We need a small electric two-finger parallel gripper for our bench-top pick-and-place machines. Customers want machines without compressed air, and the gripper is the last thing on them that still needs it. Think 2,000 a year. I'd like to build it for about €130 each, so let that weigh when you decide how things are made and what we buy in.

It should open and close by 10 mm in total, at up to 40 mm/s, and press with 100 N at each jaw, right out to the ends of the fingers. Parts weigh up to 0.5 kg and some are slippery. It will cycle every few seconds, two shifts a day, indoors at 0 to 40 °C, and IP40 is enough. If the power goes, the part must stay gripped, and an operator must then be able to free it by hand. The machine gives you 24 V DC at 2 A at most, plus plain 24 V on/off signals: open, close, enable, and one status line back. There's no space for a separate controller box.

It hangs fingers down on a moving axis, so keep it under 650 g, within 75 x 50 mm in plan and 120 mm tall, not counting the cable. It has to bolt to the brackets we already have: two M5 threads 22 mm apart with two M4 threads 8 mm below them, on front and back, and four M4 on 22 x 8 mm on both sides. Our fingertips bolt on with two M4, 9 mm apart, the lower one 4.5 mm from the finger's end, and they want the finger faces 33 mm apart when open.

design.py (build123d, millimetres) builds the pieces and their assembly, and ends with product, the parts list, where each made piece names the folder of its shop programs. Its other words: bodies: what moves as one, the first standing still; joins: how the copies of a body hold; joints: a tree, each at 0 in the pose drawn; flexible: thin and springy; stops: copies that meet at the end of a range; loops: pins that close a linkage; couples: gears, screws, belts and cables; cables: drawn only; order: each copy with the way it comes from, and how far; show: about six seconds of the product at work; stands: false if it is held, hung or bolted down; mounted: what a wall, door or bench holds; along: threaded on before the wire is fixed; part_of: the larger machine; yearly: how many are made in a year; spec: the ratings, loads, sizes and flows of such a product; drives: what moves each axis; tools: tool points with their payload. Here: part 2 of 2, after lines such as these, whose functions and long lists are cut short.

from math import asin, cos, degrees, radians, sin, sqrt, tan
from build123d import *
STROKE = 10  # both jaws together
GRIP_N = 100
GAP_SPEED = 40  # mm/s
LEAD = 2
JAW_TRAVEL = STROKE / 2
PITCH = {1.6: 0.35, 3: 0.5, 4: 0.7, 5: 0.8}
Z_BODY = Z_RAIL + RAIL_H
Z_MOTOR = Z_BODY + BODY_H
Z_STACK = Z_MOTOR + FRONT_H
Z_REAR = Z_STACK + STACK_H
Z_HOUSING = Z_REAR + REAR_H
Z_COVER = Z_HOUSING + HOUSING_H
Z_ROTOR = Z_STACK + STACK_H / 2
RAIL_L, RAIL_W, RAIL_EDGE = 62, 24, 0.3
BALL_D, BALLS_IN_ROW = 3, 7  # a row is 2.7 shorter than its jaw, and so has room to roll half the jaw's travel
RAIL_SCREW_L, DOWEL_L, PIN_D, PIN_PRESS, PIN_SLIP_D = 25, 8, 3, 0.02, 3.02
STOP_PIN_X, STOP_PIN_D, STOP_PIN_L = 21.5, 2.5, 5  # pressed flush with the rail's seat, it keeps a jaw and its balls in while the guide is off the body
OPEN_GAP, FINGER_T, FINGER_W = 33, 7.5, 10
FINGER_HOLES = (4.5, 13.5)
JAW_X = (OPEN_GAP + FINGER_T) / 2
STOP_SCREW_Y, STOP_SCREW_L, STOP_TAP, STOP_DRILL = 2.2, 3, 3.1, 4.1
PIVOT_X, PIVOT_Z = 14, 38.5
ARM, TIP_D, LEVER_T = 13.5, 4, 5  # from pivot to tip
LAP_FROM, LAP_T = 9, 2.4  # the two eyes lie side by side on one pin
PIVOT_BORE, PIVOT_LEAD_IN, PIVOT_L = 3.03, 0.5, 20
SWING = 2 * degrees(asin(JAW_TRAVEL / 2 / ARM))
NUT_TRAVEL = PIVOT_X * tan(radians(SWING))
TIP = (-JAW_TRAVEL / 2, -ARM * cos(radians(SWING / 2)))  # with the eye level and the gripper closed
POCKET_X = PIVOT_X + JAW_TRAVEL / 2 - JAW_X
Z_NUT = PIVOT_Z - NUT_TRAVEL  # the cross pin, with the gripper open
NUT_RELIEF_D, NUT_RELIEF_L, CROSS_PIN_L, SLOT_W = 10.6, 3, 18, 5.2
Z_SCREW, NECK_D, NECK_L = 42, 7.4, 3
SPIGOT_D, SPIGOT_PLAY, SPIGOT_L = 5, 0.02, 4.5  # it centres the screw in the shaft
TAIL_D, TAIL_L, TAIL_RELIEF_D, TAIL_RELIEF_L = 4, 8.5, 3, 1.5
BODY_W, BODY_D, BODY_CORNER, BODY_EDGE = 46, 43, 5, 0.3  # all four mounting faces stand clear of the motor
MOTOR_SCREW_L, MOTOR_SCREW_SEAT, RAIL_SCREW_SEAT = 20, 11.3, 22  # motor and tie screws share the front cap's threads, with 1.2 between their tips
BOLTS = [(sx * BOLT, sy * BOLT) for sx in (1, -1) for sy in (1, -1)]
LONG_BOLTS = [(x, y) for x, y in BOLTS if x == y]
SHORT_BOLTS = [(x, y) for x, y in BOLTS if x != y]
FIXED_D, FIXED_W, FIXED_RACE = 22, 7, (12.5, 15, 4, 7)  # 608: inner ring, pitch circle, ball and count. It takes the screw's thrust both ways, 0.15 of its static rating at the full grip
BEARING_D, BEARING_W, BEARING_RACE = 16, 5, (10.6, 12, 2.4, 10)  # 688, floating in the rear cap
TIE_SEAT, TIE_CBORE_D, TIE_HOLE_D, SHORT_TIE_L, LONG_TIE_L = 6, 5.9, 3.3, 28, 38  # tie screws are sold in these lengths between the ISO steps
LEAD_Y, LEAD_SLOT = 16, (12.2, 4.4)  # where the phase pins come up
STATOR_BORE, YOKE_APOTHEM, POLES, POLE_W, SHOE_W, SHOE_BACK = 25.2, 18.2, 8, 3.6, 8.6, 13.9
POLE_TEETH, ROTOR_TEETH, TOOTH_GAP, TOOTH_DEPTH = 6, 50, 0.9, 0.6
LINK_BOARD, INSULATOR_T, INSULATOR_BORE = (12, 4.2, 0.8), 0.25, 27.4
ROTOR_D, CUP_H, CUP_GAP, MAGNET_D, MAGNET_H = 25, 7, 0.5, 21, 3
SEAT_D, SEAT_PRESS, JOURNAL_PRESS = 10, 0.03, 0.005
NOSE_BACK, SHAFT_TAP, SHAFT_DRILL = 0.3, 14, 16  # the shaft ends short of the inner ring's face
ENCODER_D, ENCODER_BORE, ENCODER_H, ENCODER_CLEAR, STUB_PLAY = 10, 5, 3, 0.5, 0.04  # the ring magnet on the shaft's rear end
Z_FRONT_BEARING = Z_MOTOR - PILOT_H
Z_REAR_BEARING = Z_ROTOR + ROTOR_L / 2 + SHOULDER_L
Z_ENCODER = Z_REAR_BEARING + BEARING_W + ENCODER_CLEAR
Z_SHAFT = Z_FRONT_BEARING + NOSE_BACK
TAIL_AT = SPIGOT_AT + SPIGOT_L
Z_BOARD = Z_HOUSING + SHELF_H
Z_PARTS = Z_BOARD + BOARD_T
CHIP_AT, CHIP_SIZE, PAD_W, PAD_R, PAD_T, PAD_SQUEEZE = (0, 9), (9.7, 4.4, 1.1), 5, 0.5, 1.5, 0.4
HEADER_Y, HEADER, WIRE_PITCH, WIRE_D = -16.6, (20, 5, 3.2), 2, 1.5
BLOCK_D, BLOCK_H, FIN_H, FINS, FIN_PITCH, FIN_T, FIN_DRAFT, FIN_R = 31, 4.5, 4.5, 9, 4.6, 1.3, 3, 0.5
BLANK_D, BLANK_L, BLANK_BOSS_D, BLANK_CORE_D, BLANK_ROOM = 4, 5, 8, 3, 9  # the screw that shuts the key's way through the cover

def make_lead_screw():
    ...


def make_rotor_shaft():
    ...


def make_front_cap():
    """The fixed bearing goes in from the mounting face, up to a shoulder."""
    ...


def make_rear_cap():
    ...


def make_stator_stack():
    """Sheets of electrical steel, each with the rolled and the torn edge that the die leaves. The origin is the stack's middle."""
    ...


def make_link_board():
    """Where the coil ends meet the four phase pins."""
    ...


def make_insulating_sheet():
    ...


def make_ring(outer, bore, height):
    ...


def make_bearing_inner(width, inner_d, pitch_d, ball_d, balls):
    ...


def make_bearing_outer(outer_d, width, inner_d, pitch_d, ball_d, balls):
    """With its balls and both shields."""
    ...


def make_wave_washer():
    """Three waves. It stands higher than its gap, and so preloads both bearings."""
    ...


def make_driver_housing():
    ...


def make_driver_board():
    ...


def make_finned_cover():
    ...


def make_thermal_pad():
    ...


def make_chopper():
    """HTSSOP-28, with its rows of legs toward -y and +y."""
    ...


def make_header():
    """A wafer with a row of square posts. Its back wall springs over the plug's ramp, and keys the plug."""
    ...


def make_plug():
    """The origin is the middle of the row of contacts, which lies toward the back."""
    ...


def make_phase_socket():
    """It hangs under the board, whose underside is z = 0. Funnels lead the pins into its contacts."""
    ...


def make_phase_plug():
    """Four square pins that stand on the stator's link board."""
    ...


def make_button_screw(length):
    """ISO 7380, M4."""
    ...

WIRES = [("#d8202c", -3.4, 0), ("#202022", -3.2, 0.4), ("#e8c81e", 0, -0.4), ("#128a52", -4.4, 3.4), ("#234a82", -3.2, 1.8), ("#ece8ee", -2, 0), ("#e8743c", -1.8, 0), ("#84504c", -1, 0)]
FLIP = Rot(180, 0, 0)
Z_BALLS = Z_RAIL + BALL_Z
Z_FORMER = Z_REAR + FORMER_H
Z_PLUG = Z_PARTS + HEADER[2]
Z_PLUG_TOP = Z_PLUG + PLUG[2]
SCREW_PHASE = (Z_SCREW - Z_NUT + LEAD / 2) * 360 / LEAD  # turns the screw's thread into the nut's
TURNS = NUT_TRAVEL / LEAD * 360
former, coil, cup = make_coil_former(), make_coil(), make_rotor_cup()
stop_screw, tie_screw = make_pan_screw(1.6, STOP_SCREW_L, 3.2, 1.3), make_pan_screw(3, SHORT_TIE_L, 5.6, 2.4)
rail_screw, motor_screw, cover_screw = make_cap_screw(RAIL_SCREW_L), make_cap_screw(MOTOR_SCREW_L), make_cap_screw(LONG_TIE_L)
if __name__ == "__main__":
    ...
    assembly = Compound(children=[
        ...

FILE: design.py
        Pos(0, 0, Z_SCREW) * Rot(0, 0, SCREW_PHASE) * make_lead_screw(),  # Lead screw-1
        Pos(0, 0, Z_SHAFT) * make_rotor_shaft(),  # Rotor shaft-1
        *[Pos(0, 0, Z_ROTOR) * turn * cup for turn in (FLIP, Rot(0, 0, 180 / ROTOR_TEETH))],  # Rotor cup
        Pos(0, 0, Z_ROTOR - MAGNET_H / 2) * make_ring(MAGNET_D, SEAT_D + 0.4, MAGNET_H),  # Rotor magnet-1
        Pos(0, 0, Z_ENCODER) * make_ring(ENCODER_D, ENCODER_BORE, ENCODER_H),  # Encoder magnet-1
        Pos(0, 0, Z_FRONT_BEARING) * make_bearing_inner(FIXED_W, *FIXED_RACE),  # Fixed bearing inner ring-1
        Pos(0, 0, Z_FRONT_BEARING) * make_bearing_outer(FIXED_D, FIXED_W, *FIXED_RACE),  # Fixed bearing outer ring-1
        Pos(0, 0, Z_REAR_BEARING) * make_bearing_inner(BEARING_W, *BEARING_RACE),  # Bearing inner ring-1
        Pos(0, 0, Z_REAR_BEARING) * make_bearing_outer(BEARING_D, BEARING_W, *BEARING_RACE),  # Bearing outer ring-1
        Pos(0, 0, Z_REAR_BEARING + BEARING_W) * make_wave_washer(),  # Wave washer-1
        Pos(0, 0, Z_STACK) * FLIP * make_front_cap(),  # Front cap-1
        Pos(0, 0, Z_ROTOR) * make_stator_stack(),  # Stator stack-1
        *[Pos(0, 0, Z_ROTOR) * turn * former for turn in (FLIP, Rot(0, 0, 0))],  # Coil former
        *[Pos(0, 0, Z_ROTOR) * Rot(0, 0, k * 360 / POLES) * coil for k in range(POLES)],  # Coil
        Pos(0, YOKE_APOTHEM - LINK_BOARD[1] / 2, Z_FORMER) * make_link_board(),  # Link board-1
        Pos(0, 0, Z_FORMER) * make_insulating_sheet(),  # Insulating sheet-1
        Pos(0, 0, Z_REAR) * make_rear_cap(),  # Rear cap-1
        *[Pos(x, y, Z_REAR + TIE_SEAT) * tie_screw for x, y in SHORT_BOLTS],  # Tie screw
        *[Pos(x, y, Z_BODY + MOTOR_SCREW_SEAT) * FLIP * motor_screw for x, y in BOLTS],  # Motor screw
        Pos(0, 0, Z_HOUSING) * make_driver_housing(),  # Driver housing-1
        Pos(0, 0, Z_BOARD) * make_driver_board(),  # Driver board-1
        Pos(*CHIP_AT, Z_PARTS) * make_chopper(),  # Chopper-1
        Pos(*CHIP_AT, Z_PARTS + CHIP_SIZE[2]) * make_thermal_pad(),  # Thermal pad-1
        Pos(0, LEAD_Y, Z_BOARD) * make_phase_socket(),  # Phase socket-1
        Pos(0, LEAD_Y, Z_FORMER + LINK_BOARD[2]) * make_phase_plug(),  # Phase plug-1
        Pos(0, HEADER_Y, Z_PARTS) * make_header(),  # Header-1
        Pos(0, HEADER_Y, Z_PLUG) * make_plug(),  # Plug-1
        Pos(0, 0, Z_COVER) * make_finned_cover(),  # Finned cover-1
        *[Pos(x, y, Z_COVER) * cover_screw for x, y in LONG_BOLTS],  # Cover screw
        Pos(0, 0, Z_COVER + BLOCK_H) * make_button_screw(BLANK_L),  # Blanking screw-1
    ])


def copies(name, *numbers):
    return [f"{name}-{n}" for n in numbers]


def put(names, way=None, travel=0, **more):
    step = {"put": [names] if isinstance(names, str) else names}
    return step | ({"from": way, "travel": travel} if way else {}) | more


def jaw_steps(n, way):
    """Jaw n goes into the rail with its inner stop, and is pinned there; the greased balls follow in pairs, then the outer stop."""
    first = 2 * BALLS_IN_ROW * (n - 1) + 1
    out, back = [way, 0, 0], [-way, 0, 0]
    return [{"group": f"jaw {n}", "steps": [put(f"Jaw-{n}"), put(f"Ball stop-{2 * n - 1}", back, 5), put(copies("Stop screw", 4 * n - 3, 4 * n - 2), back, 6)]},
            put(f"@jaw {n}", out, 28), put(f"Stop pin-{n}", ABOVE, 6),
            *[put(copies("Ball", first + 2 * k, first + 2 * k + 1), out, 27) for k in range(BALLS_IN_ROW)],
            put(f"Ball stop-{2 * n}", out, 5), put(copies("Stop screw", 4 * n - 1, 4 * n), out, 6)]


def jaw_body(n):
    balls = copies("Ball", *range(2 * BALLS_IN_ROW * (n - 1) + 1, 2 * BALLS_IN_ROW * n + 1))
    return [f"Jaw-{n}", *copies("Ball stop", 2 * n - 1, 2 * n), *copies("Stop screw", *range(4 * n - 3, 4 * n + 1)), *balls]


ABOVE, BELOW, FRONT, BACK = [0, 0, 1], [0, 0, -1], [0, -1, 0], [0, 1, 0]
STATOR = "wound stator of a 42 mm two-phase hybrid stepper motor, 1.8 deg, 1.5 A, 2 ohm, 0.36 N m"
ROTOR = "rotor pack of a 42 mm hybrid stepper motor, 50 teeth, 25 x 15"
STATOR_PARTS = ["Stator stack-1", *copies("Coil former", 1, 2), *copies("Coil", *range(1, POLES + 1)), "Link board-1", "Phase plug-1"]
ROTOR_PARTS = [*copies("Rotor cup", 1, 2), "Rotor magnet-1"]
INNER_RINGS = ["Fixed bearing inner ring-1", "Bearing inner ring-1"]

product = {
    "name": "Electric parallel gripper with 42 mm stepper motor",
    "yearly": 2000,
    "pieces": {
        "Body": {"folder": "body", "material": "aluminium 6061-T6", "finish": "aluminium"},
        "Guide rail": {"folder": "guide_rail", "material": "stainless steel 420", "finish": "stainless steel"},
        "Jaw": {"folder": "jaw", "material": "stainless steel 420", "finish": "stainless steel"},
        "Ball stop": {"folder": "ball_stop", "material": "stainless steel 304", "finish": "stainless steel"},
        "Lever": {"folder": "lever", "material": "case-hardening steel 16MnCr5", "finish": "blackened steel"},
        "Drive nut": {"folder": "drive_nut", "material": "phosphor bronze", "finish": "bronze"},
        "Lead screw": {"folder": "lead_screw", "material": "stainless steel 303", "finish": "stainless steel",
                       "threads": [{"male": True, "d": TAIL_D, "pitch": PITCH[TAIL_D], "from": [0, 0, TAIL_AT + TAIL_RELIEF_L], "to": [0, 0, TAIL_AT + TAIL_L]}]},
        "Rotor shaft": {"folder": "rotor_shaft", "material": "stainless steel 303", "finish": "stainless steel",
                        "threads": [{"male": False, "d": TAIL_D, "pitch": PITCH[TAIL_D], "from": [0, 0, SPIGOT_L + 1], "to": [0, 0, SHAFT_TAP]}]},
        "Front cap": {"folder": "front_cap", "material": "aluminium A380", "finish": "black paint"},
        "Rear cap": {"folder": "rear_cap", "material": "aluminium A380", "finish": "black paint"},
        "Insulating sheet": {"folder": "insulating_sheet", "material": "PET", "finish": "white plastic"},
        "Driver housing": {"folder": "driver_housing", "material": "PBT-GF30", "finish": "black plastic"},
        "Driver board": {"folder": "driver_board", "material": "FR4", "finish": "green plastic"},
        "Thermal pad": {"folder": "thermal_pad", "material": "silicone", "finish": "grey rubber"},
        "Finned cover": {"folder": "finned_cover", "material": "aluminium A380", "finish": "black paint"},
        "Stator stack": {"bought": STATOR, "material": "electrical steel M400-50A", "finish": "steel", "grams": 103},
        "Coil former": {"bought": STATOR, "material": "PA6", "finish": "white plastic", "grams": 1.6},
        "Coil": {"bought": STATOR, "material": "copper", "finish": "copper", "grams": 3},
        "Link board": {"bought": STATOR, "material": "FR4", "finish": "green plastic", "grams": 0.2},
        "Phase plug": {"bought": STATOR, "material": "PA6", "finish": "black plastic", "grams": 0.1},
        "Rotor cup": {"bought": ROTOR, "material": "electrical steel M400-50A", "finish": "steel", "grams": 19.5},
        "Rotor magnet": {"bought": ROTOR, "material": "neodymium", "finish": "nickel", "grams": 6},
        "Encoder magnet": {"bought": f"ring magnet {ENCODER_D} x {ENCODER_BORE} x {ENCODER_H}, N45SH, magnetised across its diameter", "material": "neodymium", "finish": "nickel", "grams": 1.3},
        "Fixed bearing inner ring": {"bought": "BEARING 608"},
        "Fixed bearing outer ring": {"bought": "BEARING 608"},
        "Bearing inner ring": {"bought": "BEARING 688"},
        "Bearing outer ring": {"bought": "BEARING 688"},
        # Free, the washer is 1.2 high, which takes up the stack's tolerance and the bearings' widths and play; it is drawn lower
        "Wave washer": {"bought": "wave washer 15.7 x 12.5 x 0.2, 1.2 high, for 16 mm bearings", "material": "spring steel", "finish": "blackened steel", "grams": 0.1, "flexible": True},
        "Chopper": {"bought": "DRV8434A microstepping driver, 48 V 2.5 A, HTSSOP-28", "material": "epoxy", "finish": "black plastic", "grams": 0.1},
        "Header": {"bought": "wire-to-board wafer with friction lock, 8 ways, 2.0 pitch, 2 A, top entry, through-hole", "material": "PA6", "finish": "white plastic", "grams": 1},
        "Plug": {"bought": "crimp plug with locking ramp, 8 ways, 2.0 pitch, 2 A", "material": "PA6", "finish": "white plastic", "grams": 0.6},
        "Phase socket": {"bought": "board-to-board pin socket, 4 ways, 2.0 pitch, 3 A, 4.3 high, through-hole", "material": "PA6", "finish": "black plastic", "grams": 0.2},
        # Grade 10, sorted in steps of 0.002 from 0.03 under size to 0.03 over. Each jaw and its rail are gauged, and take the size that is 0.002 tight
        "Ball": {"bought": f"BALL {BALL_D}"},
        "Stop pin": {"bought": f"ISO2338 {STOP_PIN_D}x{STOP_PIN_L}"},
        "Pivot pin": {"bought": f"hardened dowel pin ISO 8734, {PIN_D} m6 x {PIVOT_L}, 60 HRC", "material": "bearing steel 100Cr6", "finish": "steel", "grams": 1.1},
        "Cross pin": {"bought": f"hardened dowel pin ISO 8734, {PIN_D} m6 x {CROSS_PIN_L}, 60 HRC", "material": "bearing steel 100Cr6", "finish": "steel", "grams": 1},
        "Rail dowel": {"bought": f"ISO2338 {PIN_D}x{DOWEL_L}"},
        "Stop screw": {"bought": f"ISO7045 M1.6x{STOP_SCREW_L}", "finish": "stainless steel"},
        "Rail screw": {"bought": f"ISO4762 M3x{RAIL_SCREW_L}", "finish": "stainless steel"},
        "Motor screw": {"bought": f"ISO4762 M3x{MOTOR_SCREW_L}", "finish": "blackened steel"},
        "Tie screw": {"bought": f"ISO7045 M3x{SHORT_TIE_L}", "finish": "zinc steel"},
        "Cover screw": {"bought": f"ISO4762 M3x{LONG_TIE_L}", "finish": "stainless steel"},
        "Blanking screw": {"bought": f"ISO7380 M{BLANK_D}x{BLANK_L}", "finish": "blackened steel"},
    },
    "bodies": {
        "frame": ["Body-1"],
        "rotor": ["Rotor shaft-1", "Lead screw-1", *ROTOR_PARTS, *INNER_RINGS, "Encoder magnet-1"],
        "nut": ["Drive nut-1", "Cross pin-1"],
        "right lever": ["Lever-1"],
        "left lever": ["Lever-2"],
        "right jaw": jaw_body(1),
        "left jaw": jaw_body(2),
    },
    "joins": [
        *[[pin, "Body-1", "press"] for pin in copies("Pivot pin", 1, 2) + copies("Rail dowel", 1, 2)],
        *[[pin, "Guide rail-1", "press"] for pin in copies("Stop pin", 1, 2)],
        ["Cross pin-1", "Drive nut-1", "press"],
        *[[ring, "Rotor shaft-1", "press"] for ring in copies("Rotor cup", 1, 2) + INNER_RINGS],
        ["Encoder magnet-1", "Rotor shaft-1", "glue"],
        # Thread locker. The lead screw takes 1.2 N m; the cover screws clamp board and housing, and take only 0.3 N m
        ["Lead screw-1", "Rotor shaft-1", "glue"],
        *[[f"Stop screw-{k + 1}", f"Jaw-{k // 4 + 1}", "glue"] for k in range(8)],
        *[[screw, "Guide rail-1", "glue"] for screw in copies("Rail screw", 1, 2, 3, 4)],
        *[[screw, "Front cap-1", "glue"] for screw in copies("Motor screw", 1, 2, 3, 4) + copies("Tie screw", 1, 2) + copies("Cover screw", 1, 2)],
        *[[part, "Driver board-1", "solder"] for part in ("Chopper-1", "Header-1", "Phase socket-1")],
        ["Thermal pad-1", "Finned cover-1", "glue"],  # its adhesive face
        ["Plug-1", "Header-1", "snap"],
    ],
    "joints": [
        {"name": "motor", "type": "hinge", "on": "frame", "moves": "rotor", "at": [0, 0, Z_ROTOR], "axis": BELOW, "range": [0, TURNS]},
        {"name": "nut", "type": "slide", "on": "frame", "moves": "nut", "at": [0, 0, Z_NUT], "axis": ABOVE, "range": [0, NUT_TRAVEL]},
        {"name": "right lever", "type": "hinge", "on": "frame", "moves": "right lever", "at": [PIVOT_X, 0, PIVOT_Z], "axis": BACK, "range": [0, SWING]},
        {"name": "left lever", "type": "hinge", "on": "frame", "moves": "left lever", "at": [-PIVOT_X, 0, PIVOT_Z], "axis": FRONT, "range": [0, SWING]},
        {"name": "right jaw", "type": "slide", "on": "frame", "moves": "right jaw", "at": [JAW_X, 0, Z_BALLS], "axis": [-1, 0, 0], "range": [0, JAW_TRAVEL]},
        {"name": "left jaw", "type": "slide", "on": "frame", "moves": "left jaw", "at": [-JAW_X, 0, Z_BALLS], "axis": [1, 0, 0], "range": [0, JAW_TRAVEL]},
    ],
    "couples": [{"follows": "nut", "drive": "motor", "ratio": LEAD / 360, "between": ["Drive nut-1", "Lead screw-1"]}],
    "loops": [loop for side, s in (("right", 1), ("left", -1)) for loop in (
        {"between": [f"{side} lever", "nut"], "type": "slot", "at": [0, s * (LEVER_T - LAP_T) / 2, Z_NUT], "axis": BACK, "along": [s * cos(radians(SWING)), 0, sin(radians(SWING))]},
        {"between": [f"{side} jaw", f"{side} lever"], "type": "slot", "at": [s * (JAW_X + POCKET_X), 0, PIVOT_Z + TIP[1]], "axis": BACK, "along": ABOVE})],
    # Each stop lies 0.15 beyond its end of the range; the controller homes slowly on the open one, at low current
    "stops": [{"joint": "nut", "at": 0, "between": ["Drive nut-1", "Guide rail-1"]}, {"joint": "nut", "at": NUT_TRAVEL, "between": ["Cross pin-1", "Body-1"]}],
    # The full grip takes 205 N at the nut and 0.19 N m, greased. The motor gives 0.25 N m at full speed and holds 0.36.
    # The controller commutates from the encoder, so the motor can't slip a pole, and the phase current sets the torque and the grip.
    # It meets the part at 8 mm/s, where the rotor's energy adds 13 N, and then raises the current.
    # There is no brake: without power the screw locks, and the motor's detent keeps it so down to a friction of 0.06.
    # To free a part by hand, a 2.5 key takes out the blanking screw and turns the rotor.
    "drives": [{"joint": "motor", "by": ["Stator stack-1", "Rotor cup-1"], "rated": 0.25, "peak": 0.36, "speed": TURNS * GAP_SPEED / STROKE, "brake": False}],
    # The full grip holds out to the finger tips; longer fingertips take less, in proportion to their reach from the balls
    "tools": [{"on": "Jaw-1", "at": [OPEN_GAP / 2, 0, sum(FINGER_HOLES) / 2], "payload_kg": 0.5}],
    # Rails: 24 V, 2 A from the host, whose stop circuit cuts it (red, black), through fuse F1 and diode D1 to the chopper; D2 clamps surges;
    #   3.3 V, 30 mA from regulator U3 for the controller U2 and the encoder U8.
    # Motor: two phases of 1.5 A rms (2.1 A peak) from the chopper U1, through the phase socket and the four pins of the stator's link board, without leads.
    #   The chopper sleeps until the controller wakes it, reports its faults, and can't be set above that current.
    # Sensors, both on the board's underside: encoder U8 beside the shaft's ring magnet, and thermistor R12 over the rear cap.
    # The controller's program (homing, commutation, speed ramps, grip current) is loaded at the test pads, and is no part of this design.
    # Inputs, 24 V 2.3 mA, opto-coupled: common (yellow), open (green), close (blue), enable (white).
    # Output, opto-coupled: status (brown) and its return (orange). There is no brake or fan.
    "cables": [
        *[{"d": WIRE_D, "finish": f"{colour} plastic", "through": [["frame", [x, HEADER_Y, Z_PLUG_TOP - 1.5], ABOVE], ["frame", [x, HEADER_Y, Z_PLUG_TOP + 1], ABOVE],
                                                                ["frame", [x + dx, HEADER_Y + dy, Z_PLUG_TOP + 9.5], [dx, dy, 4]]]}
          for k, (colour, dx, dy) in enumerate(WIRES) for x in [(k - (len(WIRES) - 1) / 2) * WIRE_PITCH]],
    ],
    # Lithium-soap grease NLGI 2 with EP and rust additives, for life: 0.3 g on the screw, the nut and its bore,
    # 0.1 g on the cross pin, the pivots and the levers' tips, 0.2 g in the raceways
    "order": [
        {"group": "rotor", "steps": [put("Rotor shaft-1"), put(ROTOR_PARTS, ABOVE, 30), put(["Bearing inner ring-1", "Bearing outer ring-1"], ABOVE, 10)]},
        {"group": "board", "steps": [put("Driver board-1"), put(["Chopper-1", "Header-1"], ABOVE, 5), put("Phase socket-1", BELOW, 5)]},
        {"group": "cover", "steps": [put("Finned cover-1"), put("Thermal pad-1", BELOW, 6), put("Blanking screw-1", ABOVE, 10)]},
        # The rotor pack is magnetised once the motor is closed, before the encoder's magnet goes on
        {"group": "motor", "steps": [
            put("Front cap-1"), put(["Fixed bearing inner ring-1", "Fixed bearing outer ring-1"], BELOW, 8), put("@rotor", ABOVE, 14), put("Lead screw-1", BELOW, 15),
            put(STATOR_PARTS, ABOVE, 36), put(["Insulating sheet-1", "Wave washer-1"], ABOVE, 8), put("Rear cap-1", ABOVE, 14), put(copies("Tie screw", 1, 2), ABOVE, 34),
            put("Encoder magnet-1", ABOVE, 4), put("Driver housing-1", ABOVE, 4), put("@board", ABOVE, 12), put("@cover", ABOVE, 12), put(copies("Cover screw", 1, 2), ABOVE, 50)]},
        {"group": "guide", "steps": [put("Guide rail-1"), *jaw_steps(1, 1), *jaw_steps(2, -1)]},
        # The cross pin is pressed through both eyes, down to the floor of the press's vee block; the keyways forgive 0.6 either way
        {"group": "linkage", "steps": [put("Drive nut-1"), put("Lever-1", BELOW, 14), put("Lever-2", BELOW, 14), put("Cross pin-1", FRONT, 18)]},
        # The body lies rail seat up. The nut sinks to its closed stop, where eye, slot end and roof hold each lever's bore within 0.5 of its pivot; the lead-ins catch 0.8.
        # The guide goes on with both jaws pushed in to their stop pins, which sets the pockets over the levers' tips
        put("Body-1"), put("@linkage", BELOW, 24), put(copies("Pivot pin", 1, 2), FRONT, 34), put(copies("Rail dowel", 1, 2), BELOW, 8),
        put("@guide", BELOW, 10), put(copies("Rail screw", 1, 2, 3, 4), ABOVE, 34),
        put("@motor", ABOVE, 18, lead=LEAD, at=[0, 0, Z_MOTOR]), put(copies("Motor screw", 1, 2, 3, 4), BELOW, 44),
        put("Plug-1", ABOVE, 10),
    ],
    "show": [{"move": {"motor": TURNS}, "seconds": 1.2}, {"move": {"motor": TURNS}, "seconds": 0.7}, {"move": {"motor": 0}, "seconds": 1.2},
             {"move": {"motor": TURNS / 2}, "seconds": 0.7}, {"move": {"motor": TURNS}, "seconds": 0.6}, {"move": {"motor": TURNS}, "seconds": 0.6}, {"move": {"motor": 0}, "seconds": 1}],
    "stands": False,
    "mounted": ["Body-1"],
    "part_of": "pick-and-place machine",
    "spec": {
        "size": [RAIL_L + 3.2, BODY_D, Z_COVER + BLOCK_H + FIN_H], "grams": 500, "volts": 24, "ip": 40,
        "mates": [["Body-1", "M5"], ["Body-1", "M4"], ["Jaw-1", "M4"], ["Front cap-1", "NEMA 17"]],
        "work": [{"drive": "motor", "by": "motor", "out": "right jaw", "travel": JAW_TRAVEL, "newtons": GRIP_N, "rated": 250}],
        "loads": [{"on": f"Jaw-{n}", "newtons": GRIP_N, "way": [s, 0, 0], "at": [s * OPEN_GAP / 2, 0, sum(FINGER_HOLES) / 2]} for n, s in ((1, 1), (2, -1))],
    },
}
